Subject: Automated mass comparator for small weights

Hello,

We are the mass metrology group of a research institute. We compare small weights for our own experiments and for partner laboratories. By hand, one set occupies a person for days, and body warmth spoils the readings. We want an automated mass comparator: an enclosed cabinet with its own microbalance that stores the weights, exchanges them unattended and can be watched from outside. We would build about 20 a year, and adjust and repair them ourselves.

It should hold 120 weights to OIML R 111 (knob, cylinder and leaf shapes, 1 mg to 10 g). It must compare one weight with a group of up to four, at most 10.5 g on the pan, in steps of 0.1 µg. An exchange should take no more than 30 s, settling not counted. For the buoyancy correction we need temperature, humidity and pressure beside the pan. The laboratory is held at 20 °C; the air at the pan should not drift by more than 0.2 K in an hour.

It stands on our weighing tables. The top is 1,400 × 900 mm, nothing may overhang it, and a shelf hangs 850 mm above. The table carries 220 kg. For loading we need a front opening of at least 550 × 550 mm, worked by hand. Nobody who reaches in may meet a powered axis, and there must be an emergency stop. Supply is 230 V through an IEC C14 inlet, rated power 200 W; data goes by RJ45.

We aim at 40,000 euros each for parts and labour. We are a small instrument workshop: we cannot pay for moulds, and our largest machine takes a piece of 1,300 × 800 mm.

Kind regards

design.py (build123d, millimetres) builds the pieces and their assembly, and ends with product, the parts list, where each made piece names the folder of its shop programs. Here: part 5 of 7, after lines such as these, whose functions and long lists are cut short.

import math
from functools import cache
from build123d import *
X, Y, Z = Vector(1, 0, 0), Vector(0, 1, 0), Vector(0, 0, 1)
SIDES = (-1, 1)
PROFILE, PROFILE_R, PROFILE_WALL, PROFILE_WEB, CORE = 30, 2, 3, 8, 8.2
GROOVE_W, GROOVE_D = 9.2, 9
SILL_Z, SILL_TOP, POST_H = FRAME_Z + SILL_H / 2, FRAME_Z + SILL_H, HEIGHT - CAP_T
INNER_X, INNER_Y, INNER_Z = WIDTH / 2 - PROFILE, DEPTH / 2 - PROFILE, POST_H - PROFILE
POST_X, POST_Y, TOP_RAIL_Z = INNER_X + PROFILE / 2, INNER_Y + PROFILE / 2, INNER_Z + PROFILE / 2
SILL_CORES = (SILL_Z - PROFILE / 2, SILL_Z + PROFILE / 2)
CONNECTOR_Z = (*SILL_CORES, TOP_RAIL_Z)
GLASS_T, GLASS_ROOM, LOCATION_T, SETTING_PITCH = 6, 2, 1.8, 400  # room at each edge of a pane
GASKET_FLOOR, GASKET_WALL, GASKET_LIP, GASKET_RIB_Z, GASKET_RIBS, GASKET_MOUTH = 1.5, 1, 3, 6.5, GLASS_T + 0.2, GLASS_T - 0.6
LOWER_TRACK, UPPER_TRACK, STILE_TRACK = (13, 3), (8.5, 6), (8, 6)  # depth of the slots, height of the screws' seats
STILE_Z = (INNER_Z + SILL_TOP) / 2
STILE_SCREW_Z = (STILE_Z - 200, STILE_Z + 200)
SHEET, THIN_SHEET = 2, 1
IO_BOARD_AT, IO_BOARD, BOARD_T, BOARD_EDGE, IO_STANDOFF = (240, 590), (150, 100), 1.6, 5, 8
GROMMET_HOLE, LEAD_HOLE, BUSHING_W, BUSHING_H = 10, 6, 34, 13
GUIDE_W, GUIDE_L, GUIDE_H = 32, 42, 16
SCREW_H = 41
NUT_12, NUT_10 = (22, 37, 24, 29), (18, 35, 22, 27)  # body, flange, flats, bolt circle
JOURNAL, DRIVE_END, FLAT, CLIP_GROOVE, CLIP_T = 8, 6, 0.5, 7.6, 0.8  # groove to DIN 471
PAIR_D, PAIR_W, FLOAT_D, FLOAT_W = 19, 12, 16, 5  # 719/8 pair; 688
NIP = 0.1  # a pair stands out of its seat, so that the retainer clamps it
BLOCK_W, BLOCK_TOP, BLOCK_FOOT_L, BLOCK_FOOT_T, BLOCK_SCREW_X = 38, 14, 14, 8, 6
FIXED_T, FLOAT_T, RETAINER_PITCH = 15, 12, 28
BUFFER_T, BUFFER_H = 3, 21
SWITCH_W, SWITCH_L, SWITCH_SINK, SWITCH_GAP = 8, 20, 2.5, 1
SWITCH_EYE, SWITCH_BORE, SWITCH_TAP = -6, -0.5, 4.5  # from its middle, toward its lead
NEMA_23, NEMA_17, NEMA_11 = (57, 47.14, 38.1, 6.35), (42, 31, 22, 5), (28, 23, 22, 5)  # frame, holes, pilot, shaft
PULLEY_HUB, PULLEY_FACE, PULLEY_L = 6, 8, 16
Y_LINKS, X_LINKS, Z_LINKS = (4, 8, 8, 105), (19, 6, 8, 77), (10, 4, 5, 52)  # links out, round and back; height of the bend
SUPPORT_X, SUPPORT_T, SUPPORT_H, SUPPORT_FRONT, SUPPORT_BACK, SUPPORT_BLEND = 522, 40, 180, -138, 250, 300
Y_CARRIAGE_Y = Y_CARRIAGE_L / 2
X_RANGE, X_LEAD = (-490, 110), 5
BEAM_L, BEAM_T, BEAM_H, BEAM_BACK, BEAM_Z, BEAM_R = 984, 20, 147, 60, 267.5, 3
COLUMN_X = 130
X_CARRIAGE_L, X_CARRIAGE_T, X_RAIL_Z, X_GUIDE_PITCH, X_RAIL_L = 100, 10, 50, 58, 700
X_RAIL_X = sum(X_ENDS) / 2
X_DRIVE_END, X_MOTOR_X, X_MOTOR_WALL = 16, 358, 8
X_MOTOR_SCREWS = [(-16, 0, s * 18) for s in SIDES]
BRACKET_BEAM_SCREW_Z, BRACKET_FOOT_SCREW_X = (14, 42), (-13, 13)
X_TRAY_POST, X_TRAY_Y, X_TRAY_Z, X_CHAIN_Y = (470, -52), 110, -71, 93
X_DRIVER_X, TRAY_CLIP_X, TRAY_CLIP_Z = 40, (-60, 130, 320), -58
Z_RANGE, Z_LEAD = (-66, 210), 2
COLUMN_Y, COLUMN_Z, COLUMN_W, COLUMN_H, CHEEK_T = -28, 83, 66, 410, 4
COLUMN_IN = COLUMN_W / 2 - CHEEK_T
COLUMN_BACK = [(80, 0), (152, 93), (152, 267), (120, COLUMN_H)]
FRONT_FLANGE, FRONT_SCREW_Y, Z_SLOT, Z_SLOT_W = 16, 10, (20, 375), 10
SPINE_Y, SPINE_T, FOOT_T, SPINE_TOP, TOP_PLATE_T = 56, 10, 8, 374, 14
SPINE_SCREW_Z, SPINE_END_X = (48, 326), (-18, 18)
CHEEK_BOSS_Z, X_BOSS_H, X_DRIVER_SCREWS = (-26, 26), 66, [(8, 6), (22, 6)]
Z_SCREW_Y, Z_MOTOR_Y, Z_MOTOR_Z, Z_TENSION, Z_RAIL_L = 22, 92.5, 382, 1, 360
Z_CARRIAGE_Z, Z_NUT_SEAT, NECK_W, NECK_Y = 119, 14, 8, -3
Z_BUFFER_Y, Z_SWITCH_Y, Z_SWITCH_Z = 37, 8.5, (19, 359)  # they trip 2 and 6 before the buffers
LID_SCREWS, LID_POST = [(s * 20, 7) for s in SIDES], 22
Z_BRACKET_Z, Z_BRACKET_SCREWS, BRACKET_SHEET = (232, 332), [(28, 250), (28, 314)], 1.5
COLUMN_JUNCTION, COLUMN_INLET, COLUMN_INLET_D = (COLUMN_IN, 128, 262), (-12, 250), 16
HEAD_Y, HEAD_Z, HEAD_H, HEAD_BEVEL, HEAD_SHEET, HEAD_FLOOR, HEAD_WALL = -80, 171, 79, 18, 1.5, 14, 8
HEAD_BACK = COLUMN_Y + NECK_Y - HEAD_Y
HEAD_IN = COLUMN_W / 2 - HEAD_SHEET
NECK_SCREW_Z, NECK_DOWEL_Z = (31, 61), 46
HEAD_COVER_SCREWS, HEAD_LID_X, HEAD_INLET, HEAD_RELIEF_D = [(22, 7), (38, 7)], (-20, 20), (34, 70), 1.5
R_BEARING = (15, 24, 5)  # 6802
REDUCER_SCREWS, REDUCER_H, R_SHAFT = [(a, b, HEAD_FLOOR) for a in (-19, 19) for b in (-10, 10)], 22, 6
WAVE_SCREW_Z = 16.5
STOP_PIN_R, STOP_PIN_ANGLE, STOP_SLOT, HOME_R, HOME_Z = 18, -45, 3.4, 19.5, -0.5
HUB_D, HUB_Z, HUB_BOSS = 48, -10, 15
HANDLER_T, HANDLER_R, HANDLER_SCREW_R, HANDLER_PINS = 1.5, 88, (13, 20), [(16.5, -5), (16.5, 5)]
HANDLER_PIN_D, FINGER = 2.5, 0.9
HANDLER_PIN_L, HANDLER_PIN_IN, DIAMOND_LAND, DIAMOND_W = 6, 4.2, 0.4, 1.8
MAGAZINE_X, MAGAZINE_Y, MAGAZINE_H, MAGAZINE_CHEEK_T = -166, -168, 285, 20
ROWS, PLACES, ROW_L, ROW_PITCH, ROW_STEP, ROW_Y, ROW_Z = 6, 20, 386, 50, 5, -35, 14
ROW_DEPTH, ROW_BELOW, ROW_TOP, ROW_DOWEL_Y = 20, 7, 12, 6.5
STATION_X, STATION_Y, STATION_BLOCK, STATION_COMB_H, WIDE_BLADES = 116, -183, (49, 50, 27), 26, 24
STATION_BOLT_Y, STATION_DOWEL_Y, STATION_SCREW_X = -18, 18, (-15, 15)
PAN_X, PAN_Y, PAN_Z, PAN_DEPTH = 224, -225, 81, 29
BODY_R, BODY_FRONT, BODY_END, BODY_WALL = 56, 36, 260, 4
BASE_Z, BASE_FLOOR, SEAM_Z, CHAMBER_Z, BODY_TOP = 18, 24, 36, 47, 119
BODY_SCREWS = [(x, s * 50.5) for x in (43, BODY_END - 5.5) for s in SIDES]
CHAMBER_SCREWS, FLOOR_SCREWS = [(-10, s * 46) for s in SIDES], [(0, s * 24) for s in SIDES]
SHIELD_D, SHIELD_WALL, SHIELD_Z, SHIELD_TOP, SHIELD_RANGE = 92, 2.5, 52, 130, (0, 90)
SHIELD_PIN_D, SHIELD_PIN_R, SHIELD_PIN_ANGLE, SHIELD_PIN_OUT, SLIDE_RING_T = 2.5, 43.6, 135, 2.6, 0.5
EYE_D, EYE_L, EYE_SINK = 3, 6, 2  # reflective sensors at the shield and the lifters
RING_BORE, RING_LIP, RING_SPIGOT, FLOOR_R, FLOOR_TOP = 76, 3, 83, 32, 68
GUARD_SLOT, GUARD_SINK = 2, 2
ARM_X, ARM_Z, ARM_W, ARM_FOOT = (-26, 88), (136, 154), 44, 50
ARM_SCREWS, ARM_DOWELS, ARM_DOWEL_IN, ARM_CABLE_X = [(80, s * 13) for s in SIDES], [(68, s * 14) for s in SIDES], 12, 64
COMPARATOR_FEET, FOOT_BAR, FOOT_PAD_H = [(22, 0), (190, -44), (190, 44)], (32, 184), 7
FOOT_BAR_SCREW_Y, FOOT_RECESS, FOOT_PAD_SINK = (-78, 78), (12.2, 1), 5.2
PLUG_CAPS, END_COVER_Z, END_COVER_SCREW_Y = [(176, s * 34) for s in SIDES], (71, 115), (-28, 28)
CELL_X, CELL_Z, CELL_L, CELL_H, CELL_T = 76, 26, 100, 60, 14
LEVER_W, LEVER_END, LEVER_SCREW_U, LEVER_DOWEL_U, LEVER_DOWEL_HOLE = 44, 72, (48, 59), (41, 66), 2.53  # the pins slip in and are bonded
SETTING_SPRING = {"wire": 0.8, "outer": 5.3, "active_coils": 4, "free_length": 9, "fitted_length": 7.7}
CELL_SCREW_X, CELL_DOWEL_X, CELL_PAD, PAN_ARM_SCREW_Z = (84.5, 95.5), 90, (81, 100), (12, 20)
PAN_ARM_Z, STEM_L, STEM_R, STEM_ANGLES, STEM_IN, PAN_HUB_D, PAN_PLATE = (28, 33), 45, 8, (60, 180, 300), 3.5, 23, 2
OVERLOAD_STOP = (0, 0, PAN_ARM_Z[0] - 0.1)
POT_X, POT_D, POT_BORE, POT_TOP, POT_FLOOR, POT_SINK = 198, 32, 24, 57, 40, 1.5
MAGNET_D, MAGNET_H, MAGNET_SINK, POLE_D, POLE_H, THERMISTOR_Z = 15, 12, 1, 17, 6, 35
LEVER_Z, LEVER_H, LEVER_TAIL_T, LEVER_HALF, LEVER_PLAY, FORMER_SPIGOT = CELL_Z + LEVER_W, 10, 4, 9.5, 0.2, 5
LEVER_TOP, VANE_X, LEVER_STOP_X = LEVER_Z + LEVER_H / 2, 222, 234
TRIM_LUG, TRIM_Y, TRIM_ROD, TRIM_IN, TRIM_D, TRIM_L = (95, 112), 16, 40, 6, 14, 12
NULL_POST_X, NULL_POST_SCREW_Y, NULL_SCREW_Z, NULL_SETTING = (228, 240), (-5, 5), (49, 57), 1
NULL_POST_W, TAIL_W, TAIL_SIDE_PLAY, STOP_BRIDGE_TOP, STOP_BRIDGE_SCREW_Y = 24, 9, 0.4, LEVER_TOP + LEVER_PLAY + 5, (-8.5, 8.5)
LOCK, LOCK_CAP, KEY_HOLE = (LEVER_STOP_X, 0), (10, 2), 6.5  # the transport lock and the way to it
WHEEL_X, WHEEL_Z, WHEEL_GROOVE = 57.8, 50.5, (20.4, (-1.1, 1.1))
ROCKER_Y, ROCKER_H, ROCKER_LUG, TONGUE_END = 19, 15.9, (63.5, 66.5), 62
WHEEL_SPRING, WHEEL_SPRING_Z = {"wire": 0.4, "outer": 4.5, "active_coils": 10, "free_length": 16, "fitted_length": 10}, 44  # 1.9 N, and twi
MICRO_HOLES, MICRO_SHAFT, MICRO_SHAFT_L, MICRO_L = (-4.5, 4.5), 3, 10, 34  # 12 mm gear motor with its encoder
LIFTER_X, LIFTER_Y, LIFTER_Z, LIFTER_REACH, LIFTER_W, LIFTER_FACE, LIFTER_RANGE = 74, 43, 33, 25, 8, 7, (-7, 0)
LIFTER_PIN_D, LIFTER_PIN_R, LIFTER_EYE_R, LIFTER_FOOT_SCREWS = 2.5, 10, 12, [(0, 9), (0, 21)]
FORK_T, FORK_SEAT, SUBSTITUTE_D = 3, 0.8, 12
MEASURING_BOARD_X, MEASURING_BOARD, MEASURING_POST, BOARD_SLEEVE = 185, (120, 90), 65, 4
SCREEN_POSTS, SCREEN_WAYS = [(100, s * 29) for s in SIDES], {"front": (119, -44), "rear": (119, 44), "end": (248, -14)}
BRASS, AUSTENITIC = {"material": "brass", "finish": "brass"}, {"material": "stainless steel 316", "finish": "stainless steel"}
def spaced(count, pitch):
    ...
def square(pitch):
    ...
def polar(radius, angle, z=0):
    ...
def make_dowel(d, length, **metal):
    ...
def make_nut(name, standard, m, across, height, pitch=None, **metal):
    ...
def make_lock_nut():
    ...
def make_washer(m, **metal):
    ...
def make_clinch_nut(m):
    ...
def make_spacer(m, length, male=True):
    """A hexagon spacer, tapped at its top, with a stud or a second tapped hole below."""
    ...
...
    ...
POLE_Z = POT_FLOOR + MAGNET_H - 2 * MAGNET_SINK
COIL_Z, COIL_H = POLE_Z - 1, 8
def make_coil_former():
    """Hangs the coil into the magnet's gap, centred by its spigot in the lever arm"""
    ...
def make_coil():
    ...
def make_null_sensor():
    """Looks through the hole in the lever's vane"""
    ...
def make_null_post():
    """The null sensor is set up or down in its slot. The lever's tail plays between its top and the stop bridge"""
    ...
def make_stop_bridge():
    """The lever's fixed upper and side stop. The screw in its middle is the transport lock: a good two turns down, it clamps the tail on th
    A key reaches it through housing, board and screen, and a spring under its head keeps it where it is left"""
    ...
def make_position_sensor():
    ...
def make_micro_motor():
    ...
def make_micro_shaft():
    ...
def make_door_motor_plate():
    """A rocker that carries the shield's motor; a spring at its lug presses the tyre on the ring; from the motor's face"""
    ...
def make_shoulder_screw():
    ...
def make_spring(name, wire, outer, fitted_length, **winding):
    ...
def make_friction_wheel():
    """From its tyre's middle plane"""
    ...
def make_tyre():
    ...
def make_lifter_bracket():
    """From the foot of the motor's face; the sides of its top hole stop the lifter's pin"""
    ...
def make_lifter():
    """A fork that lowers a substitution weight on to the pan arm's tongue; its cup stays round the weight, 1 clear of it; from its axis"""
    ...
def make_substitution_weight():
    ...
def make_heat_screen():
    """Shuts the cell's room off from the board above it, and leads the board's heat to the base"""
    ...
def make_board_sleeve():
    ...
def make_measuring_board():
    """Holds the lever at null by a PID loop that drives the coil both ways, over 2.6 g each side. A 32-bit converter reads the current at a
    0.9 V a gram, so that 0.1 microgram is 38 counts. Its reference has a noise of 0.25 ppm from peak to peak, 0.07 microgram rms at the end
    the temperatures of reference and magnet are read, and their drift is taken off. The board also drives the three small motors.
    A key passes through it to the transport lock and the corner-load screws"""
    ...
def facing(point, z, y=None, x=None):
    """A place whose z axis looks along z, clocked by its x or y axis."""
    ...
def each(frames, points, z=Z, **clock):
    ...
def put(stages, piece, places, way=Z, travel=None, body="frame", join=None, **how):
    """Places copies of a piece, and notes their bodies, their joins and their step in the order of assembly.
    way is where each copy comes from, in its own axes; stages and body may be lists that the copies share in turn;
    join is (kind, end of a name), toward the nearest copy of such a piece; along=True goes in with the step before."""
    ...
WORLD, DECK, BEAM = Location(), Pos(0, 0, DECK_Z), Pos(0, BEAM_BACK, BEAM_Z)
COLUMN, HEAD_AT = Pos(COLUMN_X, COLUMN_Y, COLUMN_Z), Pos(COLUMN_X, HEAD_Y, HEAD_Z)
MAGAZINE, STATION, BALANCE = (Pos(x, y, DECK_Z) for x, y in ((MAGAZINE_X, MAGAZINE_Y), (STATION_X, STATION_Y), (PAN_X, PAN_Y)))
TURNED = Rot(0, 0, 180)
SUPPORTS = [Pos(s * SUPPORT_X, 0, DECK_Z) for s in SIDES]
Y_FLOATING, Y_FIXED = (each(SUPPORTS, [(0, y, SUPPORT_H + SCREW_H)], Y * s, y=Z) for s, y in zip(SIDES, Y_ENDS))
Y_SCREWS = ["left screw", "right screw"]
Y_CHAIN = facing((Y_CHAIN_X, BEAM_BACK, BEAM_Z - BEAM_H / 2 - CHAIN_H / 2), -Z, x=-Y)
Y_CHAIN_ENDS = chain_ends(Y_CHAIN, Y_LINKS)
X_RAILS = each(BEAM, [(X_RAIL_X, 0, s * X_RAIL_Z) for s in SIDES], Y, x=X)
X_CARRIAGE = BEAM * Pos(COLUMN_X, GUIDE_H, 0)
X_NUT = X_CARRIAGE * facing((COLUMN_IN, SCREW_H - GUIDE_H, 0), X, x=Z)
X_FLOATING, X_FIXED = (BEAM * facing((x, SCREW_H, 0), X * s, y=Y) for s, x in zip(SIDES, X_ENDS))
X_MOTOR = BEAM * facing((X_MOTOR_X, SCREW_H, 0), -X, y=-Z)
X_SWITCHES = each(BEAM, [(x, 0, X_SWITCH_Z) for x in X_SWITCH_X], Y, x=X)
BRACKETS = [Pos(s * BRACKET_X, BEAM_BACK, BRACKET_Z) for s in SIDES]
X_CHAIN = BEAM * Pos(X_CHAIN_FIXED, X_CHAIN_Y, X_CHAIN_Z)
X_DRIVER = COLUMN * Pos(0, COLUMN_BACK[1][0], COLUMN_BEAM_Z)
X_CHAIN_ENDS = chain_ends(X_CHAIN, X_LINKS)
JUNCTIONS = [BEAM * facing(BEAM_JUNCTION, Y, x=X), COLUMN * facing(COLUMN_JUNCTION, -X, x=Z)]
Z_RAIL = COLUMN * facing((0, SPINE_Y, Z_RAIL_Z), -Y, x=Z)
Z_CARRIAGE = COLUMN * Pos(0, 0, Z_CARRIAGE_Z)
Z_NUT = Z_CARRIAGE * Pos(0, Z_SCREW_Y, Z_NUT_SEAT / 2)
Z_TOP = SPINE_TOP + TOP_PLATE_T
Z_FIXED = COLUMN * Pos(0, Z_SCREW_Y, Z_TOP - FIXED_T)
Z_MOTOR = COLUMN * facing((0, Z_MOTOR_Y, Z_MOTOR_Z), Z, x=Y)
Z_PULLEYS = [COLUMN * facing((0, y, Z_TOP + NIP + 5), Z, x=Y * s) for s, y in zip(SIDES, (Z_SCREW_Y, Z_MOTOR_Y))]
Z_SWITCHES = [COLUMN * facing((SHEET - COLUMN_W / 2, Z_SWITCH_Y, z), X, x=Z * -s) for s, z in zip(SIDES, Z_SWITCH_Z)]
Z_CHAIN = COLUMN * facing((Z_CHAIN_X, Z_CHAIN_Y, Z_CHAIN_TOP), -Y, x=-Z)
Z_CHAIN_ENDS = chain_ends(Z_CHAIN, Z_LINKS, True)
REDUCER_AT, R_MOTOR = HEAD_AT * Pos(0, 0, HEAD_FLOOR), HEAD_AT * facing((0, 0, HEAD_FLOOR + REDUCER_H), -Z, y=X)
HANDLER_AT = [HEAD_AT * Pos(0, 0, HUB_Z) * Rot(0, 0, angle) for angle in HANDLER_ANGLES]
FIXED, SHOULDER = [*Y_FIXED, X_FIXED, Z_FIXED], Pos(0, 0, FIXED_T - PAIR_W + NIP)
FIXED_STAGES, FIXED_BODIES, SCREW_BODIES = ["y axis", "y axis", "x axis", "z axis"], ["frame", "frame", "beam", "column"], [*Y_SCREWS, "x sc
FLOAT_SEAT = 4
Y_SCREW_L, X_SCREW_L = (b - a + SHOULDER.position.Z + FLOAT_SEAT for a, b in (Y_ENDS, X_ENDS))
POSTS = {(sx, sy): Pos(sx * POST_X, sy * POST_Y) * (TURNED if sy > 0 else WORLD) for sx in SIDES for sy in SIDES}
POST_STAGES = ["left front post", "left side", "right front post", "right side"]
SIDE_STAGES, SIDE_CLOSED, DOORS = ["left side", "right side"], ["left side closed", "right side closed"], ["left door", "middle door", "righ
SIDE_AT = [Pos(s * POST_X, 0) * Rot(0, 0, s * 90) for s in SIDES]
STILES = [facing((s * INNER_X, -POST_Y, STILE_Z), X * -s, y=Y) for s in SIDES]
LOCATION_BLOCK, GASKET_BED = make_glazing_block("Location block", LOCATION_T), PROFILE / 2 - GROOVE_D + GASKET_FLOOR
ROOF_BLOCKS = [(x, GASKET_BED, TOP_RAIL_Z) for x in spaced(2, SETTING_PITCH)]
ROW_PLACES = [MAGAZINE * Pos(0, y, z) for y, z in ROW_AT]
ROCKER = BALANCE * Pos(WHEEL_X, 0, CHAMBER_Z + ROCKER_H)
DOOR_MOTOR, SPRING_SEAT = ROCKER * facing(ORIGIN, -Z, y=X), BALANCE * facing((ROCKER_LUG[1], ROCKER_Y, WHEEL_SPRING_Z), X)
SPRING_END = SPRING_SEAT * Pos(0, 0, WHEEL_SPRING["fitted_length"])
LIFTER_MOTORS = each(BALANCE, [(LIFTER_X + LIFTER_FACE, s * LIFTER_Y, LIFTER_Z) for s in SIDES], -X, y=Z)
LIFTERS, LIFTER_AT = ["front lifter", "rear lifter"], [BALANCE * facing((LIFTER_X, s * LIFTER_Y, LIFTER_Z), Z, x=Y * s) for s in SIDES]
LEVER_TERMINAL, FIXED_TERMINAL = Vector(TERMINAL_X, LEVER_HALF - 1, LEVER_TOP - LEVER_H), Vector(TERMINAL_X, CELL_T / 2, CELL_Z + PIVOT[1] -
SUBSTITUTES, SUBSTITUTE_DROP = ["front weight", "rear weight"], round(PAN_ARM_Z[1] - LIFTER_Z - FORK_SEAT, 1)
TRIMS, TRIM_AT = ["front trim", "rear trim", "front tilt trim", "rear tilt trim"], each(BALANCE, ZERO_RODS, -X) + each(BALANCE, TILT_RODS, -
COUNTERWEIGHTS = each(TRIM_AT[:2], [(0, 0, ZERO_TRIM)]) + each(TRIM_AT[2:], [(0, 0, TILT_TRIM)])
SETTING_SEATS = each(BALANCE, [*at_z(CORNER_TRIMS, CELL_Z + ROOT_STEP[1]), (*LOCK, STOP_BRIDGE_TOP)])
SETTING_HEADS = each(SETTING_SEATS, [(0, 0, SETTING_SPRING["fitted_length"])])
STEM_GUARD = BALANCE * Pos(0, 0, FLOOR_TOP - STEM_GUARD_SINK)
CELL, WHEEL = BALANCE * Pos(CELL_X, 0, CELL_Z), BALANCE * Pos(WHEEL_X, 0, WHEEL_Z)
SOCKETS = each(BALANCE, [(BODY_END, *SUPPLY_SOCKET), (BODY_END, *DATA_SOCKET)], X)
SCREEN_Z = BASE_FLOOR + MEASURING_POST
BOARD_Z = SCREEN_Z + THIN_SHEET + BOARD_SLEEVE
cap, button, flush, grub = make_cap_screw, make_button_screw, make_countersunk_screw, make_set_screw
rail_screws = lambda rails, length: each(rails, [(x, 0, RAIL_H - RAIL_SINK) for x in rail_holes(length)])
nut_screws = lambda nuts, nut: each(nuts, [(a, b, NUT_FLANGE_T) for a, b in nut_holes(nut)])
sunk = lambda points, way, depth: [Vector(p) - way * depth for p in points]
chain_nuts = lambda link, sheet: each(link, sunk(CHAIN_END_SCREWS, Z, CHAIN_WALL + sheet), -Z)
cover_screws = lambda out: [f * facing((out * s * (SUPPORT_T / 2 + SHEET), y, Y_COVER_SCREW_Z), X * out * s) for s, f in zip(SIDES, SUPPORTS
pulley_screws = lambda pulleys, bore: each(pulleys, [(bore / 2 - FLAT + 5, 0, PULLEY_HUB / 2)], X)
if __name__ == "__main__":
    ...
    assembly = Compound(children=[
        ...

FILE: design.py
        *put("y axis", make_floating_bearing(True), each(Y_FLOATING, [(0, 0, FLOAT_SEAT)]), travel=30, body=Y_SCREWS, join=("press", "Y screw")),  # Floating bearing inner ring
        *put("y axis", make_floating_bearing(False), each(Y_FLOATING, [(0, 0, FLOAT_SEAT)]), along=True),  # Floating bearing outer ring
        *put("y axis", make_circlip(), each(Y_FLOATING, [(0, 0, FLOAT_SEAT + FLOAT_W + 0.05)]), body=Y_SCREWS, in_place="opened"),  # Circlip
        # beam and X axis
        *put("x axis", make_beam(), [BEAM], body="beam"),  # Beam
        *put("x axis", make_limit_switch(), X_SWITCHES, body="beam"),  # Limit switch
        *put("x axis", cap(2.5, 10), each(X_SWITCHES, [(SWITCH_BORE, 0, SWITCH_W - SWITCH_SINK)]), body="beam"),  # Cap screw M2.5x10
        *put("x axis", make_rail("X", X_RAIL_L), X_RAILS, body="beam"),  # X rail
        *put("x axis", cap(3, 12), rail_screws(X_RAILS, X_RAIL_L), body="beam"),  # Cap screw M3x12
        *put("x axis", make_guide_block(), each(X_RAILS, [(COLUMN_X - X_RAIL_X + x, 0, 0) for x in spaced(2, X_GUIDE_PITCH)], x=X), X, 450, "column"),  # Guide block
        *put("x axis", make_x_carriage(), [X_CARRIAGE], Y, body="column"),  # X carriage

        *put("x axis", cap(3, 10), each(X_CARRIAGE, sunk(X_GUIDE_SCREWS, Y, 3.5), Y), body="column"),  # Cap screw M3x10
        *put("x axis", make_column_cheek(1), [COLUMN * Pos(COLUMN_IN, 0)], X, 350, "column"),  # Right column cheek
        *put("x axis", make_junction(), JUNCTIONS[1:], body="column"),  # Junction
        *put("x axis", cap(3, 6), each(JUNCTIONS[1], [(x, 0, 3) for x in JUNCTION_SCREWS]), body="column"),  # Cap screw M3x6
        *put("x axis", make_column_cheek(-1), [COLUMN * Pos(-COLUMN_IN, 0)], -X, 610, "column"),  # Left column cheek
        *put("x axis", make_spine(), [COLUMN], -Y, 60, "column"),  # Spine
        *put("x axis", flush(4, 12), [COLUMN * facing((s * COLUMN_W / 2, y, z), X * s) for s in SIDES for y, z in CHEEK_SCREWS], body="column"),  # Countersunk screw M4x12
        *put("x axis", make_ball_nut(12, X_LEAD), [X_NUT], travel=930, body="column"),  # Ball nut 12
        *put("x axis", make_ball_screw("X", 12, X_LEAD, X_SCREW_L, X_DRIVE_END), [X_FIXED * SHOULDER], body="x screw", along=True),  # X screw
        *put("x axis", cap(3, 10), nut_screws(X_NUT, NUT_12), body="column"),  # Cap screw M3x10
        *put("x axis", make_floating_block(), [X_FLOATING], travel=90, body="beam"),  # Floating block
        *put("x axis", make_fixed_block(), [X_FIXED], travel=210, body="beam"),  # Fixed block
        *put("x axis", cap(4, 16), each(X_FLOATING, block_screws(FLOAT_T), Y) + each(X_FIXED, block_screws(FIXED_T), Y), travel=22, body="beam"),  # Cap screw M4x16
        *put("x axis", make_buffer(), each([X_FLOATING, X_FIXED], [(0, BUFFER_H - SCREW_H, 0)]), -Z, body="beam", join=("glue", " block")),  # Buffer
        *put("x axis", make_floating_bearing(True), each(X_FLOATING, [(0, 0, FLOAT_SEAT)]), travel=30, body="x screw", join=("press", "X screw")),  # Floating bearing inner ring
        *put("x axis", make_floating_bearing(False), each(X_FLOATING, [(0, 0, FLOAT_SEAT)]), body="beam", along=True),  # Floating bearing outer ring
        *put("x axis", make_circlip(), each(X_FLOATING, [(0, 0, FLOAT_SEAT + FLOAT_W + 0.05)]), body="x screw", in_place="opened"),  # Circlip
        # Z axis
        *put("z guide", make_rail("Z", Z_RAIL_L), [Z_RAIL], travel=60, body="column"),  # Z rail
        *put("z guide", cap(3, 12), rail_screws(Z_RAIL, Z_RAIL_L), body="column"),  # Cap screw M3x12
        *put("z guide", make_guide_block(), each(Z_RAIL, [(Z_CARRIAGE_Z - Z_RAIL_Z - GUIDE_L / 2, 0, 0)], x=X), -X, 130, "head"),  # Guide block
        *put("z guide", make_guide_block(), each(Z_RAIL, [(Z_CARRIAGE_Z - Z_RAIL_Z + GUIDE_L / 2, 0, 0)], x=X), X, 300, "head"),  # Guide block
        *put("z guide", make_z_carriage(), [Z_CARRIAGE], -Y, body="head"),  # Z carriage
        *put("z guide", cap(3, 6), each(Z_CARRIAGE, on_y(Z_GUIDE_SCREWS, SPINE_Y - GUIDE_H - 2.5), -Y), travel=45, body="head"),  # Cap screw M3x6
        *put("z guide", make_dowel(3, 10), each(Z_CARRIAGE, sunk([Z_NECK_DOWEL], -Y, 5.5), -Y), body="head", join=("press", "Z carriage")),  # Dowel 3x10
        *put("z guide", make_column_foot(), [COLUMN], -Z, body="column"),  # Column foot
        *put("z guide", flush(4, 16), each(COLUMN, [(x, SPINE_MID, 0) for x in SPINE_END_X], -Z), body="column"),  # Countersunk screw M4x16
        *put("z guide", make_buffer(), each(COLUMN, [(0, Z_BUFFER_Y, FOOT_T)], -Z), -Z, body="column", join=("glue", "Column foot")),  # Buffer
        *put("z guide", make_floating_bearing(False), each(COLUMN, [(0, Z_SCREW_Y, FOOT_T - FLOAT_W - 0.5)]), body="column"),  # Floating bearing outer ring
        *put("z guide", make_floating_bearing(True), each(COLUMN, [(0, Z_SCREW_Y, FOOT_T - FLOAT_W - 0.5)]), body="z screw", along=True),  # Floating bearing inner ring
        *put("z guide", make_ball_nut(10, Z_LEAD), [Z_NUT], travel=410, body="head"),  # Ball nut 10
        *put("z guide", make_ball_screw("Z", 10, Z_LEAD, Z_TOP - PAIR_W + NIP - FOOT_T + 0.5, 14), [Z_FIXED * SHOULDER * Rot(0, 0, -90)], body="z screw", join=("press", "Floating bearing inner ring"), along=True),  # Z screw
        *put("z guide", make_circlip(), each(COLUMN, [(0, Z_SCREW_Y, FOOT_T - FLOAT_W - 0.55)], -Z), body="z screw", in_place="opened"),  # Circlip
        *put("z guide", cap(3, 10), nut_screws(Z_NUT, NUT_10), travel=45, body="head"),  # Cap screw M3x10
        *put("column top", make_column_top(), [COLUMN], body="column"),  # Column top
        *put("column top", make_buffer(), each(COLUMN, [(0, Z_BUFFER_Y, SPINE_TOP)]), -Z, body="column", join=("glue", "Column top")),  # Buffer
        *put("column top", make_stator(42), [Z_MOTOR], -Z, 40, "column"),  # Stator 42
        *put("column top", make_rotor(42), [Z_MOTOR], -Z, body="z rotor", along=True),  # Rotor 42
        *put("column top", cap(3, 10), each(Z_MOTOR, at_z(square(NEMA_17[1]), Z_TOP - Z_MOTOR_Z)), body="column"),  # Cap screw M3x10
        *put("z axis", cap(4, 16), each(COLUMN, [(x, SPINE_MID, Z_TOP - 5) for x in SPINE_END_X]), body="column"),  # Cap screw M4x16
        # bearing pairs of all four screws
        *put(FIXED_STAGES, make_bearing_pair(True), [f * SHOULDER for f in FIXED], travel=60, body=SCREW_BODIES),  # Bearing pair inner ring
        *put(FIXED_STAGES, make_bearing_pair(False), [f * SHOULDER for f in FIXED], body=FIXED_BODIES, along=True),  # Bearing pair outer ring
        *put(FIXED_STAGES, make_retainer(), each(FIXED, [(0, 0, FIXED_T + NIP)], x=X), travel=50, body=FIXED_BODIES),  # Retainer
        *put(FIXED_STAGES, cap(3, 8), each(FIXED, [(x, 0, FIXED_T + NIP + SHEET) for x in spaced(2, RETAINER_PITCH)]), body=FIXED_BODIES),  # Cap screw M3x8
        *put(FIXED_STAGES, make_lock_nut(), each(FIXED, [(0, 0, FIXED_T + NIP)]), travel=50, body=SCREW_BODIES),  # Lock nut
        # X and Z drives
        *put("x axis", make_coupling(), each(X_FIXED, [(0, 0, FIXED_T + 11)]), body="x screw", join=("clamp", "X screw")),  # Coupling
        *put("x axis", make_x_motor_bracket(), [BEAM * Pos(X_MOTOR_X, 0, 0)], X, body="beam"),  # X motor bracket
        *put("x axis", cap(4, 16), each(BEAM * Pos(X_MOTOR_X, BLOCK_FOOT_T, 0), X_MOTOR_SCREWS, Y), body="beam"),  # Cap screw M4x16
        *put("x axis", make_stator(57), [X_MOTOR], -Z, 40, "beam"),  # Stator 57
        *put("x axis", make_rotor(57), [X_MOTOR], -Z, body="x screw", join=("clamp", "Coupling"), along=True),  # Rotor 57
        *put("x axis", cap(4, 12), each(X_MOTOR, at_z(square(NEMA_23[1]), -5), -Z), body="beam"),  # Cap screw M4x12
        *put("x axis", make_junction(), JUNCTIONS[:1], body="beam"),  # Junction
        *put("x axis", cap(3, 8), each(JUNCTIONS[0], [(x, 0, 3) for x in JUNCTION_SCREWS]), body="beam"),  # Cap screw M3x8
        *put("x axis", make_beam_bracket(), BRACKETS, Y, body="beam"),  # Beam bracket
        *put("x axis", cap(6, 30), each(BRACKETS, [(0, 20, z) for z in BRACKET_BEAM_SCREW_Z], Y), travel=80, body="beam"),  # Cap screw M6x30
        *put("z axis", make_pulley("Screw pulley", DRIVE_END), Z_PULLEYS[:1], body="z screw"),  # Screw pulley
        *put("z axis", make_pulley("Z motor pulley", NEMA_17[3]), Z_PULLEYS[1:], body="z rotor"),  # Z motor pulley
        *put("z axis", grub(3, 5), pulley_screws(Z_PULLEYS[0], DRIVE_END) + pulley_screws(Z_PULLEYS[1], NEMA_17[3]), body=["z screw", "z rotor"]),  # Set screw M3x5
        *put("z axis", make_belt("Z belt", Z_MOTOR_Y - Z_SCREW_Y), [Z_PULLEYS[0] * Pos(0, 0, PULLEY_HUB + 1 + PULLEY_FACE / 2) * TURNED], body="column", in_place="wound"),  # Z belt
        *put("z axis", make_spacer(3, LID_POST), each(COLUMN, at_z(LID_SCREWS, Z_TOP)), body="column"),  # Spacer M3x22
        # the column's covers
        *put("column front", make_column_front(), [COLUMN], body="column"),  # Column front
        *put("column front", make_limit_switch(), Z_SWITCHES, body="column"),  # Limit switch
        *put("column front", button(3, 8), each(Z_SWITCHES, [(SWITCH_TAP, 0, -SHEET)], -Z), body="column"),  # Button screw M3x8
        *put("covers", button(3, 6), [COLUMN * facing((s * COLUMN_W / 2, FRONT_SCREW_Y, z), X * s) for s in SIDES for z in FRONT_SCREW_Z], body="column"),  # Button screw M3x6
        *put("covers", make_column_back(), [COLUMN], Y, body="column"),  # Column back
        *put("covers", make_grommet("Column grommet", COLUMN_INLET_D, BRACKET_SHEET), each(COLUMN, on_y([COLUMN_INLET], COLUMN_BACK[1][0]), -Y), body="column", in_place="opened"),  # Column grommet
        *put("covers", make_column_lid(), [COLUMN * Pos(0, 0, COLUMN_H)], body="column"),  # Column lid
        *put("covers", button(3, 6), each(COLUMN, at_z(LID_SCREWS, COLUMN_H + SHEET)), body="column"),  # Button screw M3x6
        *put("chain driver", make_chain_driver(), [X_DRIVER], body="column"),  # Chain driver
        *put("chain driver", make_clinch_nut(3), chain_nuts(X_CHAIN_ENDS[1], BRACKET_SHEET), body="column", join=("press", "Chain driver")),  # Clinch nut M3
        *put("chain driver", make_chain_end(), X_CHAIN_ENDS[1:], body="column"),  # Chain end
        *put("chain driver", button(3, 5), each(X_CHAIN_ENDS[1], CHAIN_END_SCREWS), travel=20, body="column"),  # Button screw M3x5
        *put("gantry closed", button(3, 8), each(X_DRIVER, on_y(X_DRIVER_SCREWS, BRACKET_SHEET), Y), body="column"),  # Button screw M3x8
        # the gantry on its carriages; chains and covers
        *put("gantry set", cap(5, 45), each(BRACKETS, [(x, Y_CARRIAGE_Y - BEAM_BACK, 35) for x in BRACKET_FOOT_SCREW_X]), travel=75, body="beam"),  # Cap screw M5x45
        *put("gantry set", make_chain_end(), Y_CHAIN_ENDS, body=["beam", "frame"]),  # Chain end
        *put("gantry set", button(3, 8), each(Y_CHAIN_ENDS, CHAIN_END_SCREWS), body=["beam", "frame"]),  # Button screw M3x8
        *put("gantry set", make_chain("Y chain", Y_LINKS), [Y_CHAIN], in_place="wound"),  # Y chain
        *put("gantry set", make_spacer(5, X_TRAY_Y), each(BEAM, [(s * X_TRAY_POST[0], 0, X_TRAY_POST[1]) for s in SIDES], Y), travel=30, body="beam"),  # Spacer M5x110
        *put("chain tray", make_chain_tray(), [BEAM], body="beam"),  # Chain tray
        *put("chain tray", make_clinch_nut(3), chain_nuts(X_CHAIN_ENDS[0], SHEET), body="beam", join=("press", "Chain tray")),  # Clinch nut M3
        *put("chain tray", make_chain_end(), X_CHAIN_ENDS[:1], travel=40, body="beam"),  # Chain end
        *put("chain tray", button(3, 6), each(X_CHAIN_ENDS[0], CHAIN_END_SCREWS), travel=20, body="beam"),  # Button screw M3x6
        *put("chain tray", make_cable_clip("Loom clip", 20, 6.2), each(BEAM, [(x, X_TRAY_Y + SHEET, TRAY_CLIP_Z) for x in TRAY_CLIP_X], Y, x=-X), body="beam", join=("glue", "Chain tray")),  # Loom clip
        *put("tray set", make_chain("X chain", X_LINKS), [X_CHAIN], body="beam", in_place="wound"),  # X chain
        *put("tray set", button(5, 10), each(BEAM, [(s * X_TRAY_POST[0], X_TRAY_Y + SHEET, X_TRAY_POST[1]) for s in SIDES], Y), body="beam"),  # Button screw M5x10
        *put("left cover", make_support_cover(-1), SUPPORTS[:1]),  # Left support cover
        *put("right cover", make_support_cover(1), SUPPORTS[1:]),  # Right support cover
        *put("left cover", make_cover_end(), [SUPPORTS[0] * Pos(0, SUPPORT_FRONT)], -Y, join=("weld", "Left support cover")),  # Cover end
        *put("right cover", make_cover_end(), [SUPPORTS[1] * Pos(0, SUPPORT_FRONT)], -Y, join=("weld", "Right support cover")),  # Cover end
        *put("y axis", make_cover_strip(), [f * Pos(-s * (SUPPORT_T + SHEET) / 2, 0) for s, f in zip(SIDES, SUPPORTS)], -Y, 400),  # Cover strip
        *put("y axis", button(3, 6), cover_screws(-1), travel=60),  # Button screw M3x6
        *put("covers set", button(3, 6), cover_screws(1)),  # Button screw M3x6
        # head and R axis
        *put("head", make_head_base(), [HEAD_AT], body="head"),  # Head base
        *put("head", make_hub_bearing(False), each(HEAD_AT, [(0, 0, 2)]), travel=20, body="head", join=("press", "Head base")),  # Hub bearing outer ring
        *put("head", make_hub_bearing(True), each(HEAD_AT, [(0, 0, 2)]), body="hub", along=True),  # Hub bearing inner ring
        *put("head", make_hub_bearing(False), each(HEAD_AT, [(0, 0, 2 + R_BEARING[2])]), travel=20, body="head", join=("press", "Head base")),  # Hub bearing outer ring
        *put("head", make_hub_bearing(True), each(HEAD_AT, [(0, 0, 2 + R_BEARING[2])]), body="hub", along=True),  # Hub bearing inner ring
        *put("hub", make_hub(), [HEAD_AT], body="hub", join=("press", "Hub bearing inner ring")),  # Hub
        *put("hub", make_dowel(3, 10), each(HEAD_AT, [polar(STOP_PIN_R, STOP_PIN_ANGLE, -6.7)]), body="hub", join=("press", "Hub")),  # Dowel 3x10
        *put("hub", make_dowel(HANDLER_PIN_D, HANDLER_PIN_L), each(HANDLER_AT, at_z(HANDLER_PINS[:1], HANDLER_PIN_IN), -Z), body="hub", join=("press", "Hub")),  # Dowel 2.5x6
        *put("hub", make_diamond_pin(), each(HANDLER_AT, at_z(HANDLER_PINS[1:], HANDLER_PIN_IN), -Z, x=X), body="hub", join=("press", "Hub")),  # Diamond pin
        *put("hub", make_single_handler(), HANDLER_AT[:1], -Z, 20, "hub"),  # Single handler
        *put("hub", make_multi_handler(), HANDLER_AT[1:], -Z, 20, "hub"),  # Multi handler
        *put("hub", button(3, 8), each(HEAD_AT, on_handlers([(r, 0) for r in HANDLER_SCREW_R], HUB_Z - HANDLER_T), -Z), body="hub"),  # Button screw M3x8
        *put("head set", cap(4, 16), each(HEAD_AT, [(0, HEAD_BACK - HEAD_WALL, z) for z in NECK_SCREW_Z], -Y), body="head"),  # Cap screw M4x16
        *put("r drive", make_reducer_case(), [REDUCER_AT], body="head"),  # Reducer case
        *put("r drive", make_flexspline(), [REDUCER_AT], body="hub", along=True),  # Flexspline
        *put("r drive", make_wave_generator(), [REDUCER_AT], body="r rotor", along=True),  # Wave generator
        *put("r drive", make_stator(28), [R_MOTOR], -Z, 20, "head"),  # Stator 28
        *put("r drive", make_rotor(28), [R_MOTOR], -Z, body="r rotor", along=True),  # Rotor 28
        *put("r drive", cap(2.5, 6), each(R_MOTOR, at_z(square(NEMA_11[1]), 3)), travel=30, body="head"),  # Cap screw M2.5x6
        *put("r drive", grub(3, 4), each(REDUCER_AT, [(0, NEMA_11[3] / 2 - FLAT + 4, WAVE_SCREW_Z)], Y), travel=20, body="r rotor"),  # Set screw M3x4
        *put("head closed", cap(3, 10), each(HEAD_AT, sunk(REDUCER_SCREWS, -Z, 4)), body="head"),  # Cap screw M3x10
        *put("head closed", grub(4, 5), each(HEAD_AT, sunk([HUB_SET_SCREW], X, 0.5), X), body="hub"),  # Set screw M4x5
        *put("head closed", make_home_switch(), each(HEAD_AT, [(0, HOME_R, HOME_Z)]), body="head", join=("glue", "Head base")),  # Home switch
        *put("head closed", make_nut("Switch nut", "lock nut M5 x 0.5 for a sensor", 5, 7, 2.5, 0.5, material="stainless steel"), [HEAD_AT * Pos(0, HOME_R, HEAD_FLOOR)], travel=20, body="head"),  # Switch nut
        *put("head closed", make_head_cover(), [HEAD_AT], -Y, body="head"),  # Head cover
        *put("head closed", make_grommet("Head grommet", GROMMET_HOLE, HEAD_SHEET), each(HEAD_AT, [(HEAD_IN, *HEAD_INLET)], X), body="head", in_place="opened"),  # Head grommet
        *put("head closed", make_head_lid(), [HEAD_AT * Pos(0, 0, HEAD_H - HEAD_SHEET)], body="head"),  # Head lid
        *put("head closed", button(3, 6), each(HEAD_AT, [(x, HEAD_BACK - HEAD_WALL / 2, HEAD_H) for x in HEAD_LID_X]) + each(HEAD_AT, [(-COLUMN_W / 2, *p) for p in HEAD_COVER_SCREWS], -X), body="head"),  # Button screw M3x6
        *put("moving bracket", make_moving_chain_bracket(), [HEAD_AT], body="head"),  # Moving chain bracket
        *put("moving bracket", make_clinch_nut(3), chain_nuts(Z_CHAIN_ENDS[1], BRACKET_SHEET), body="head", join=("press", "Moving chain bracket")),  # Clinch nut M3
        *put("moving bracket", make_chain_end(), Z_CHAIN_ENDS[1:], body="head"),  # Chain end
        *put("moving bracket", button(3, 5), each(Z_CHAIN_ENDS[1], CHAIN_END_SCREWS), travel=20, body="head"),  # Button screw M3x5
        *put("z chain", button(3, 8), each(HEAD_AT, [(COLUMN_W / 2 + BRACKET_SHEET, *p) for p in HEAD_COVER_SCREWS], X), body="head"),  # Button screw M3x8
        *put("z chain", make_fixed_chain_bracket(), [COLUMN], X, body="column"),  # Fixed chain bracket
        *put("z chain", make_clinch_nut(3), chain_nuts(Z_CHAIN_ENDS[0], BRACKET_SHEET), body="column", join=("press", "Fixed chain bracket")),  # Clinch nut M3
        *put("z chain", button(3, 5), each(COLUMN, [(COLUMN_W / 2 + BRACKET_SHEET, *p) for p in Z_BRACKET_SCREWS], X), body="column"),  # Button screw M3x5
        *put("z chain", make_chain_end(), Z_CHAIN_ENDS[:1], body="column"),  # Chain end
        *put("z chain", button(3, 5), each(Z_CHAIN_ENDS[0], CHAIN_END_SCREWS), travel=20, body="column"),  # Button screw M3x5
        *put("z chain", make_chain("Z chain", Z_LINKS), [Z_CHAIN], body="column", in_place="wound"),  # Z chain
        # magazine and station
        *put("magazine", make_magazine_cheek(-1), [MAGAZINE * Pos(-ROW_L / 2, 0)]),  # Left magazine cheek
        *put("rows", make_comb_row(), ROW_PLACES),  # Comb row
        *put("rows", make_number_strip(), [f * Pos(0, -ROW_DEPTH / 2) for f in ROW_PLACES], -Y, join=("glue", "Comb row")),  # Number strip
        *put("rows", make_dowel(3, 10), [f * facing((s * (ROW_L / 2 - 4.7), ROW_DOWEL_Y, 0), X * s) for f in ROW_PLACES for s in SIDES], join=("press", "Comb row")),  # Dowel 3x10
        *put("magazine closed", make_magazine_cheek(1), [MAGAZINE * Pos(ROW_L / 2, 0)], X),  # Right magazine cheek
        *put("magazine closed", make_dowel(5, 16), each(DECK, sunk(MAGAZINE_DOWELS[1:], Z, 7)), -Z, join=("press", "Right magazine cheek")),  # Dowel 5x16
        *put("magazine closed", cap(4, 25), [f * facing((s * (ROW_L / 2 + MAGAZINE_CHEEK_T - 4.5), 0, 0), X * s) for f in ROW_PLACES for s in SIDES]),  # Cap screw M4x25
        *put("station", make_station_block(), [STATION]),  # Station block
        *put("station", make_station_comb(), [STATION * Pos(0, 0, STATION_BLOCK[2])]),  # Station comb
        *put("station", cap(3, 16), each(STATION, [(x, 0, STATION_BLOCK[2] - 10) for x in STATION_SCREW_X], -Z), travel=40),  # Cap screw M3x16
        *put("magazine set", cap(6, 35), each(DECK, sunk(MAGAZINE_BOLTS, -Z, 7), -Z)),  # Cap screw M6x35
        *put("stands", cap(4, 30), each(STATION, [(0, STATION_BOLT_Y, STATION_BLOCK[2] - 4.5)])),  # Cap screw M4x30
        *put("stands", make_foot_bar(), [BALANCE * Pos(COMPARATOR_FEET[1][0], 0)]),  # Foot bar
        *put("stands", make_foot_pad(), [BALANCE * Pos(COMPARATOR_FEET[0])]),  # Foot pad
        *put("stands", cap(4, 10), each(BALANCE, [(COMPARATOR_FEET[1][0], y, FOOT_PAD_H - 4.2) for y in FOOT_BAR_SCREW_Y] + [(*COMPARATOR_FEET[0], FOOT_PAD_H - FOOT_PAD_SINK)])),  # Cap screw M4x10
        # comparator
        *put("comparator", make_comparator_base(), [BALANCE]),  # Comparator base
        *put("adjusters", make_comparator_foot(), each(BALANCE, at_z(COMPARATOR_FEET[:1], FOOT_PAD_H - FOOT_RECESS[1])), join=("rests", "Foot pad")),  # Comparator foot
        *put("adjusters", make_comparator_foot(), each(BALANCE, at_z(COMPARATOR_FEET[1:], FOOT_PAD_H - FOOT_RECESS[1])), join=("rests", "Foot bar")),  # Comparator foot
        *put("adjusters", make_foot_sleeve(), each(BALANCE, at_z(COMPARATOR_FEET[:1], BASE_Z), -Z), -Z, 20),  # Foot sleeve
        *put("adjusters", make_nut("Foot lock nut", "ISO4035 M5", 5, 8, 2.5), each(BALANCE, at_z(COMPARATOR_FEET[1:], BASE_Z), -Z), -Z, 20),  # Foot lock nut
        *put("cell set", grub(4, 12), each(BALANCE, sunk([OVERLOAD_STOP], Z, 12), -Z), join=("glue", "Comparator base")),  # Set screw M4x12
        *put("cell set", make_nut("Stop lock nut", "ISO4035 M4", 4, 7, 2), each(BALANCE, [(*OVERLOAD_STOP[:2], BASE_Z)], -Z)),  # Stop lock nut
        *put("comparator", make_magnet_pot(), [BALANCE * Pos(POT_X, 0, BASE_FLOOR)]),  # Magnet pot
        *put("comparator", flush(4, 12), each(BALANCE, [(POT_X, 0, BASE_Z)], -Z)),  # Countersunk screw M4x12
        *put("comparator", make_magnet(), each(BALANCE, [(POT_X, 0, POT_FLOOR - MAGNET_SINK)]), travel=25, join=("glue", "Magnet pot")),  # Magnet
        *put("comparator", make_pole_plate(), each(BALANCE, [(POT_X, 0, POLE_Z)]), join=("glue", "Magnet")),  # Pole plate
        *put("comparator", make_thermistor(), each(BALANCE, [(POT_X, POT_D / 2, THERMISTOR_Z)], -Y), -Z, 15, join=("glue", "Magnet pot")),  # Thermistor
        *put("comparator", make_position_sensor(), each(BALANCE, at_z(LIFTER_EYES, BASE_FLOOR - EYE_SINK)), join=("glue", "Comparator base")),  # Position sensor
        *put("comparator", make_dowel(2.5, 6), each(CELL, [(CELL_DOWEL_X, 0, -3)]), join=("press", "Comparator base")),  # Dowel 2.5x6
        *put("null post", make_null_post(), [BALANCE]),  # Null post
        *put("null post", make_null_sensor(), [BALANCE], -X),  # Null sensor
        *put("null post", make_washer(3, **BRASS), each(BALANCE, [(NULL_POST_X[1], 0, z) for z in NULL_SCREW_Z], X)),  # Washer M3
        *put("null post", cap(3, 16), each(BALANCE, [(NULL_POST_X[1] + 0.5, 0, z) for z in NULL_SCREW_Z], X)),  # Cap screw M3x16
        *put("null post set", flush(3, 14), each(BALANCE, at_z(NULL_POST_SCREWS, BASE_Z), -Z)),  # Countersunk screw M3x14
        *put("sockets", make_socket_post(), [BALANCE]),  # Socket post
        *put("sockets", flush(3, 14), each(BALANCE, at_z(SOCKET_POST_SCREWS, BASE_Z), -Z)),  # Countersunk screw M3x14

        *put("sockets", make_panel_socket(), SOCKETS),  # Panel socket
        *put("lever", make_lever_arm(), [BALANCE]),  # Lever arm
        *put("lever", make_coil_former(), each(BALANCE, [(POT_X, 0, COIL_Z)]), -Z),  # Coil former
        *put("lever", make_coil(), each(BALANCE, [(POT_X, 0, COIL_Z)]), -Z, join=("glue", "Coil former")),  # Coil
        *put("lever", make_washer(3, **BRASS), each(BALANCE, [(POT_X, 0, LEVER_TOP)])),  # Washer M3
        *put("lever", button(3, 8, brass=True), each(BALANCE, [(POT_X, 0, LEVER_TOP + 0.5)])),  # Brass screw M3x8
        *put(TRIMS, make_trim_rod(), each(TRIM_AT, [(0, 0, TRIM_ROD - TRIM_IN)]), join=("glue", "Lever arm")),  # Trim rod
        *put(TRIMS, make_trim_nut(), TRIM_AT, -Z),  # Trim nut
        *put(TRIMS, make_counterweight(), COUNTERWEIGHTS, travel=TRIM_ROD),  # Counterweight
        *put(TRIMS, make_trim_nut(), each(COUNTERWEIGHTS, [(0, 0, TRIM_L)]), travel=TRIM_ROD),  # Trim nut
        *put("lever", make_coil_terminal(), each(BALANCE, [LEVER_TERMINAL], -Z, x=X), join=("glue", "Lever arm")),  # Coil terminal
        *put("cell", make_cell(), [CELL]),  # Cell
        *put("cell", make_coil_terminal(), each(BALANCE, [FIXED_TERMINAL], Y, x=X), join=("glue", "Cell")),  # Coil terminal
        *put(["cell", "cell", "lock"], make_spring("Setting spring", **SETTING_SPRING), SETTING_SEATS),  # Setting spring
        *put("cell", cap(3, 25), SETTING_HEADS[:2]),  # Cap screw M3x25
        *put("pan arm", make_pan_arm(), [BALANCE]),  # Pan arm
        *put("pan arm", make_dowel(3, STEM_L, **AUSTENITIC), each(BALANCE, at_z(STEMS, PAN_ARM_Z[0])), travel=15, join=("press", "Pan arm")),  # Dowel 3x45
        *put("cell closed", flush(3, 10), each(CELL, [(-5, 0, z) for z in PAN_ARM_SCREW_Z], -X)),  # Countersunk screw M3x10
        *put("cell closed", make_dowel(2.5, 20, **AUSTENITIC), each(CELL, [(u, -10, LEVER_W) for u in LEVER_DOWEL_U], Y), join=("glue", "Cell")),  # Dowel 2.5x20
        *put("cell closed", button(3, 8), [CELL * facing((u, s * LEVER_HALF, LEVER_W), Y * s) for s in SIDES for u in LEVER_SCREW_U]),  # Button screw M3x8
        *put("cell set", flush(3, 14), each(CELL, [(x, 0, BASE_Z - CELL_Z) for x in CELL_SCREW_X], -Z)),  # Countersunk screw M3x14
        *put("cell set", make_stop_bridge(), [BALANCE]),  # Stop bridge
        *put("cell set", cap(3, 16), each(BALANCE, at_z(STOP_BRIDGE_SCREWS, STOP_BRIDGE_TOP))),  # Cap screw M3x16
        *put("lock", cap(3, 12), SETTING_HEADS[2:]),  # Cap screw M3x12
        *put(LIFTERS, make_lifter_bracket(), each(BALANCE, [(LIFTER_X + LIFTER_FACE, s * LIFTER_Y, BASE_FLOOR) for s in SIDES], y=X)),  # Lifter bracket
        *put(LIFTERS, make_clinch_nut(3), each(BALANCE, at_z(LIFTER_SCREWS, BASE_FLOOR + THIN_SHEET)), join=("press", "Lifter bracket")),  # Clinch nut M3
        *put("chamber", make_chamber_plate(), [BALANCE]),  # Chamber plate
        *put("chamber", make_position_sensor(), each(BALANCE, at_z(SHIELD_EYES, CHAMBER_Z - SHIELD_PIN_OUT - 1 - EYE_L)), -Z, join=("glue", "Chamber plate")),  # Position sensor
        *put("chamber", make_slide_ring(), [BALANCE * Pos(0, 0, CHAMBER_Z)]),  # Slide ring
        *put("shield ring", make_shield_ring(), [BALANCE * Pos(0, 0, CHAMBER_Z)], body="shield"),  # Shield ring
        *put("shield ring", make_dowel(SHIELD_PIN_D, 10), each(BALANCE, [polar(SHIELD_PIN_R, SHIELD_PIN_ANGLE, CHAMBER_Z - SHIELD_PIN_OUT)]), -Z, body="shield", join=("press", "Shield ring")),  # Dowel 2.5x10
        *put("chamber floor", make_chamber_floor(), [BALANCE * Pos(0, 0, CHAMBER_Z)]),  # Chamber floor
        *put("chamber floor", cap(3, 12), each(BALANCE, at_z(FLOOR_SCREWS, SEAM_Z + 4), -Z)),  # Cap screw M3x12
        *put("shield drive", make_door_motor_plate(), [ROCKER], body="rocker"),  # Door motor plate
        *put([*LIFTERS, "shield drive"], make_micro_motor(), [*LIFTER_MOTORS, DOOR_MOTOR], -Z, 35, ["frame", "frame", "rocker"]),  # Micro motor
        *put([*LIFTERS, "shield drive"], make_micro_shaft(), [*(f * Rot(0, 0, s * 90) for s, f in zip(SIDES, LIFTER_MOTORS)), DOOR_MOTOR], -Z, body=[*LIFTERS, "shield wheel"], along=True),  # Micro shaft
        *put([*LIFTERS, "shield drive"], cap(1.6, 3), each(LIFTER_MOTORS, [(x, 0, 1) for x in MICRO_HOLES]) + each(DOOR_MOTOR, [(x, 0, BRACKET_SHEET) for x in MICRO_HOLES]), body=["frame", "frame", "rocker"]),  # Cap screw M1.6x3
        *put(LIFTERS[0], make_lifter(), LIFTER_AT[:1], -Y, 20, LIFTERS[0]),  # Lifter
        *put(LIFTERS[1], make_lifter(), LIFTER_AT[1:], Y, 20, LIFTERS[1]),  # Lifter
        *put(LIFTERS, make_dowel(LIFTER_PIN_D, 10), [f * facing(LIFTER_PIN + Y * s * 2, Y * -s) for s, f in zip(SIDES, LIFTER_AT)], -Z, body=LIFTERS, join=("press", "Lifter")),  # Dowel 2.5x10
        *put("shield drive", make_friction_wheel(), [WHEEL], -Z, body="shield wheel"),  # Friction wheel
        # the tyre is stretched into its groove
        *put("shield drive", make_tyre(), [WHEEL], body="shield wheel", join=("press", "Friction wheel"), in_place="opened"),  # Tyre
        *put([*LIFTERS, "shield drive"], grub(3, 4), each(LIFTER_AT, [(5, 0, 0)], X) + each(WHEEL, [(5, 0, 5)], X), body=[*LIFTERS, "shield wheel"]),  # Set screw M3x4
        *put("chamber closed", make_shoulder_screw(), each(BALANCE, [(WHEEL_X, -ROCKER_Y, CHAMBER_Z)])),  # Shoulder screw
        *put("chamber closed", make_spring("Wheel spring", **WHEEL_SPRING), [SPRING_SEAT]),  # Wheel spring
        *put("chamber closed", cap(3, 20), [SPRING_END]),  # Cap screw M3x20
        *put("lifters set", flush(3, 8), each(BALANCE, at_z(LIFTER_SCREWS, BASE_Z), -Z)),  # Countersunk screw M3x8
        *put("lifters set", make_substitution_weight(), each(LIFTER_AT, [(-LIFTER_REACH, 0, FORK_SEAT)]), body=SUBSTITUTES),  # Substitution weight
        *put("balance", cap(3, 20), each(BALANCE, at_z(CHAMBER_SCREWS, BASE_Z + 4), -Z)),  # Cap screw M3x20
        *put("balance", make_stem_guard(), [STEM_GUARD]),  # Stem guard
        *put("balance", button(4, 8), each(STEM_GUARD, [(0, 0, SHEET)])),  # Button screw M4x8
        *put("balance", make_pan(), [BALANCE * Pos(0, 0, PAN_Z)]),  # Pan
        *put("balance", make_pan_guard(), [BALANCE * Pos(0, 0, FLOOR_TOP - GUARD_SINK)], join=("rests", "Chamber floor")),  # Pan guard
        *put("balance", make_shield(), [BALANCE], body="shield", join=("rests", "Shield ring")),  # Shield
        *put("balance", make_shield_lid(), [BALANCE * Pos(0, 0, SHIELD_TOP)], body="shield", join=("glue", "Shield")),  # Shield lid
        *put("balance", make_spacer(3, MEASURING_POST), each(BALANCE, at_z(MEASURING_POSTS + SCREEN_POSTS, BASE_FLOOR)), travel=20),  # Spacer M3x65
        *put("balance", make_heat_screen(), [BALANCE * Pos(0, 0, SCREEN_Z)], travel=20),  # Heat screen
        *put("balance", make_grommet("Screen grommet", GROMMET_HOLE, THIN_SHEET), each(BALANCE, at_z(SCREEN_WAYS.values(), SCREEN_Z)), in_place="opened"),  # Screen grommet
        *put("balance", cap(3, 6), each(BALANCE, at_z(SCREEN_POSTS, SCREEN_Z + THIN_SHEET))),  # Cap screw M3x6
        *put("balance", make_board_sleeve(), each(BALANCE, at_z(MEASURING_POSTS, SCREEN_Z + THIN_SHEET))),  # Board sleeve
        *put("balance", make_measuring_board(), [BALANCE * Pos(MEASURING_BOARD_X, 0, BOARD_Z)]),  # Measuring board
        *put("balance", cap(3, 12), each(BALANCE, at_z(MEASURING_POSTS, BOARD_Z + BOARD_T))),  # Cap screw M3x12
        *put("housing", make_comparator_housing(), [BALANCE]),  # Comparator housing
        *put("housing", make_grommet("Probe grommet", 8, BODY_WALL), [BALANCE * Pos(ARM_CABLE_X, 0, BODY_TOP - BODY_WALL)], in_place="opened"),  # Probe grommet
        *put("housing", make_arm_foot(), [BALANCE]),  # Arm foot
        *put("housing", cap(4, 12), each(BALANCE, at_z(ARM_SCREWS, BODY_TOP - BODY_WALL), -Z)),  # Cap screw M4x12
        *put("sensor arm", make_sensor_arm(), [BALANCE]),  # Sensor arm
        *put("sensor arm", make_climate_probe(), [BALANCE * Pos(0, 0, ARM_Z[0])], -Z, join=("glue", "Sensor arm")),  # Climate probe
        *put("sensor arm", make_dowel(5, 2 * ARM_DOWEL_IN), each(BALANCE, at_z(ARM_DOWELS, ARM_Z[0] + ARM_DOWEL_IN), -Z), join=("press", "Sensor arm")),  # Dowel 5x24
        *put("balance closed", grub(3, 5), each(BALANCE, sunk([ARM_SET_SCREW], Y, 0.5), Y)),  # Set screw M3x5
        *put("housing", make_end_cover(), each(BALANCE, [(BODY_END, 0, sum(END_COVER_Z) / 2)], X, x=Y)),  # End cover
        *put("housing", cap(3, 10), each(BALANCE, [(BODY_END - BODY_WALL, y, sum(END_COVER_Z) / 2) for y in END_COVER_SCREW_Y], -X)),  # Cap screw M3x10
        *put("housing", make_plug_cap(), each(BALANCE, at_z(PLUG_CAPS, BODY_TOP)), join=("snap", "Comparator housing")),  # Plug cap
        *put("housing", make_flush_cap("Lock cap", *LOCK_CAP), each(BALANCE, [(*LOCK, BODY_TOP)]), join=("press", "Comparator housing")),  # Lock cap
        *put("balance closed", cap(3, 20), each(BALANCE, at_z(BODY_SCREWS, BASE_Z + 4), -Z)),  # Cap screw M3x20
        *put("balance closed", make_cable_plug("Supply plug", 18), each(SOCKETS[0], [(0, 0, 14)])),  # Supply plug
        *put("balance closed", make_cable_plug("Data plug", 38), each(SOCKETS[1], [(0, 0, 14)])),  # Data plug
        # cabinet
        *put(["left front post", "right side"], make_post(1), [POSTS[-1, -1], POSTS[1, 1]]),  # Left post
        *put(["left side", "right front post"], make_post(-1), [POSTS[-1, 1], POSTS[1, -1]]),  # Right post
        *put(POST_STAGES, make_post_cap(), [f * Pos(0, 0, POST_H) for f in POSTS.values()], join=("press", " post")),  # Post cap
        *put(POST_STAGES, make_connector(), each(list(POSTS.values()), [(0, PROFILE / 2 - GROOVE_D, z) for z in CONNECTOR_Z], Y)),  # Connector
        *put(POST_STAGES, make_connector(), [facing((sx * INNER_X, sy * POST_Y, z), X * -sx) for sx, sy in POSTS for z in CONNECTOR_Z]),  # Connector
        *put("left side", make_sill("Left sill"), [SIDE_AT[0] * Pos(0, 0, SILL_Z)], X, 40),  # Left sill
        *put("right side", make_sill("Right sill"), [SIDE_AT[1] * Pos(0, 0, SILL_Z)], -X, 40),  # Right sill
        *put("left side", make_top_rail(False), [SIDE_AT[0] * Pos(0, 0, TOP_RAIL_Z)], X, 40),  # Side top rail
        *put("right side", make_top_rail(False), [SIDE_AT[1] * Pos(0, 0, TOP_RAIL_Z)], -X, 40),  # Side top rail
        *put(SIDE_STAGES, make_gasket("Side gasket"), [f * facing((0, 0, STILE_Z + s * (INNER_Z - STILE_Z + GROOVE_D)), Z * -s, x=X) for f in SIDE_AT for s in SIDES], join=("glue", (" sill", " top rail"))),  # Side gasket
        *put(SIDE_STAGES, make_glazing_block("Setting block", GLASS_ROOM), each(SIDE_AT, [(x, 0, SILL_TOP - GROOVE_D + GASKET_FLOOR) for x in spaced(2, SETTING_PITCH)], x=X), travel=20, join=("glue", "Side gasket")),  # Setting block
        *put(POST_STAGES, make_gasket("Post gasket"), each(list(POSTS.values()), [(0, PROFILE / 2 - GROOVE_D, STILE_Z)], Y, x=Z), join=("glue", ("Left post", "Right post"))),  # Post gasket
        *put(SIDE_STAGES, make_gasket("Short roof gasket"), each(SIDE_AT, [(0, PROFILE / 2 - GROOVE_D, TOP_RAIL_Z)], Y, x=X), join=("glue", "Side top rail")),  # Short roof gasket
        *put(POST_STAGES, LOCATION_BLOCK, each(list(POSTS.values()), [(0, GASKET_BED, STILE_Z)], Y, x=Z), travel=20, join=("glue", "Post gasket")),  # Location block
        *put(SIDE_STAGES, LOCATION_BLOCK, each(SIDE_AT, ROOF_BLOCKS, Y, x=X), travel=20, join=("glue", "Short roof gasket")),  # Location block
        *put(SIDE_STAGES, make_side_glass(), [Pos(s * POST_X, 0) for s in SIDES], -Y),  # Side glass
        *put(SIDE_CLOSED, grub(4, 10), [p for f in SIDE_AT for p in each(f, [(x, 0, POST_H - 2) for x in connector_screw_x(2 * INNER_Y, True)]) + each(f, [(x, PROFILE / 2 - 2, z) for x in connector_screw_x(2 * INNER_Y, True) for z in SILL_CORES], Y)]),  # Set screw M4x10
        *put(SIDE_CLOSED, make_door_stile(), STILES),  # Door stile
        *put(SIDE_CLOSED, cap(3, 12), each(STILES, [(z - STILE_Z, 0, STILE_TRACK[1]) for z in STILE_SCREW_Z]), travel=30),  # Cap screw M3x12
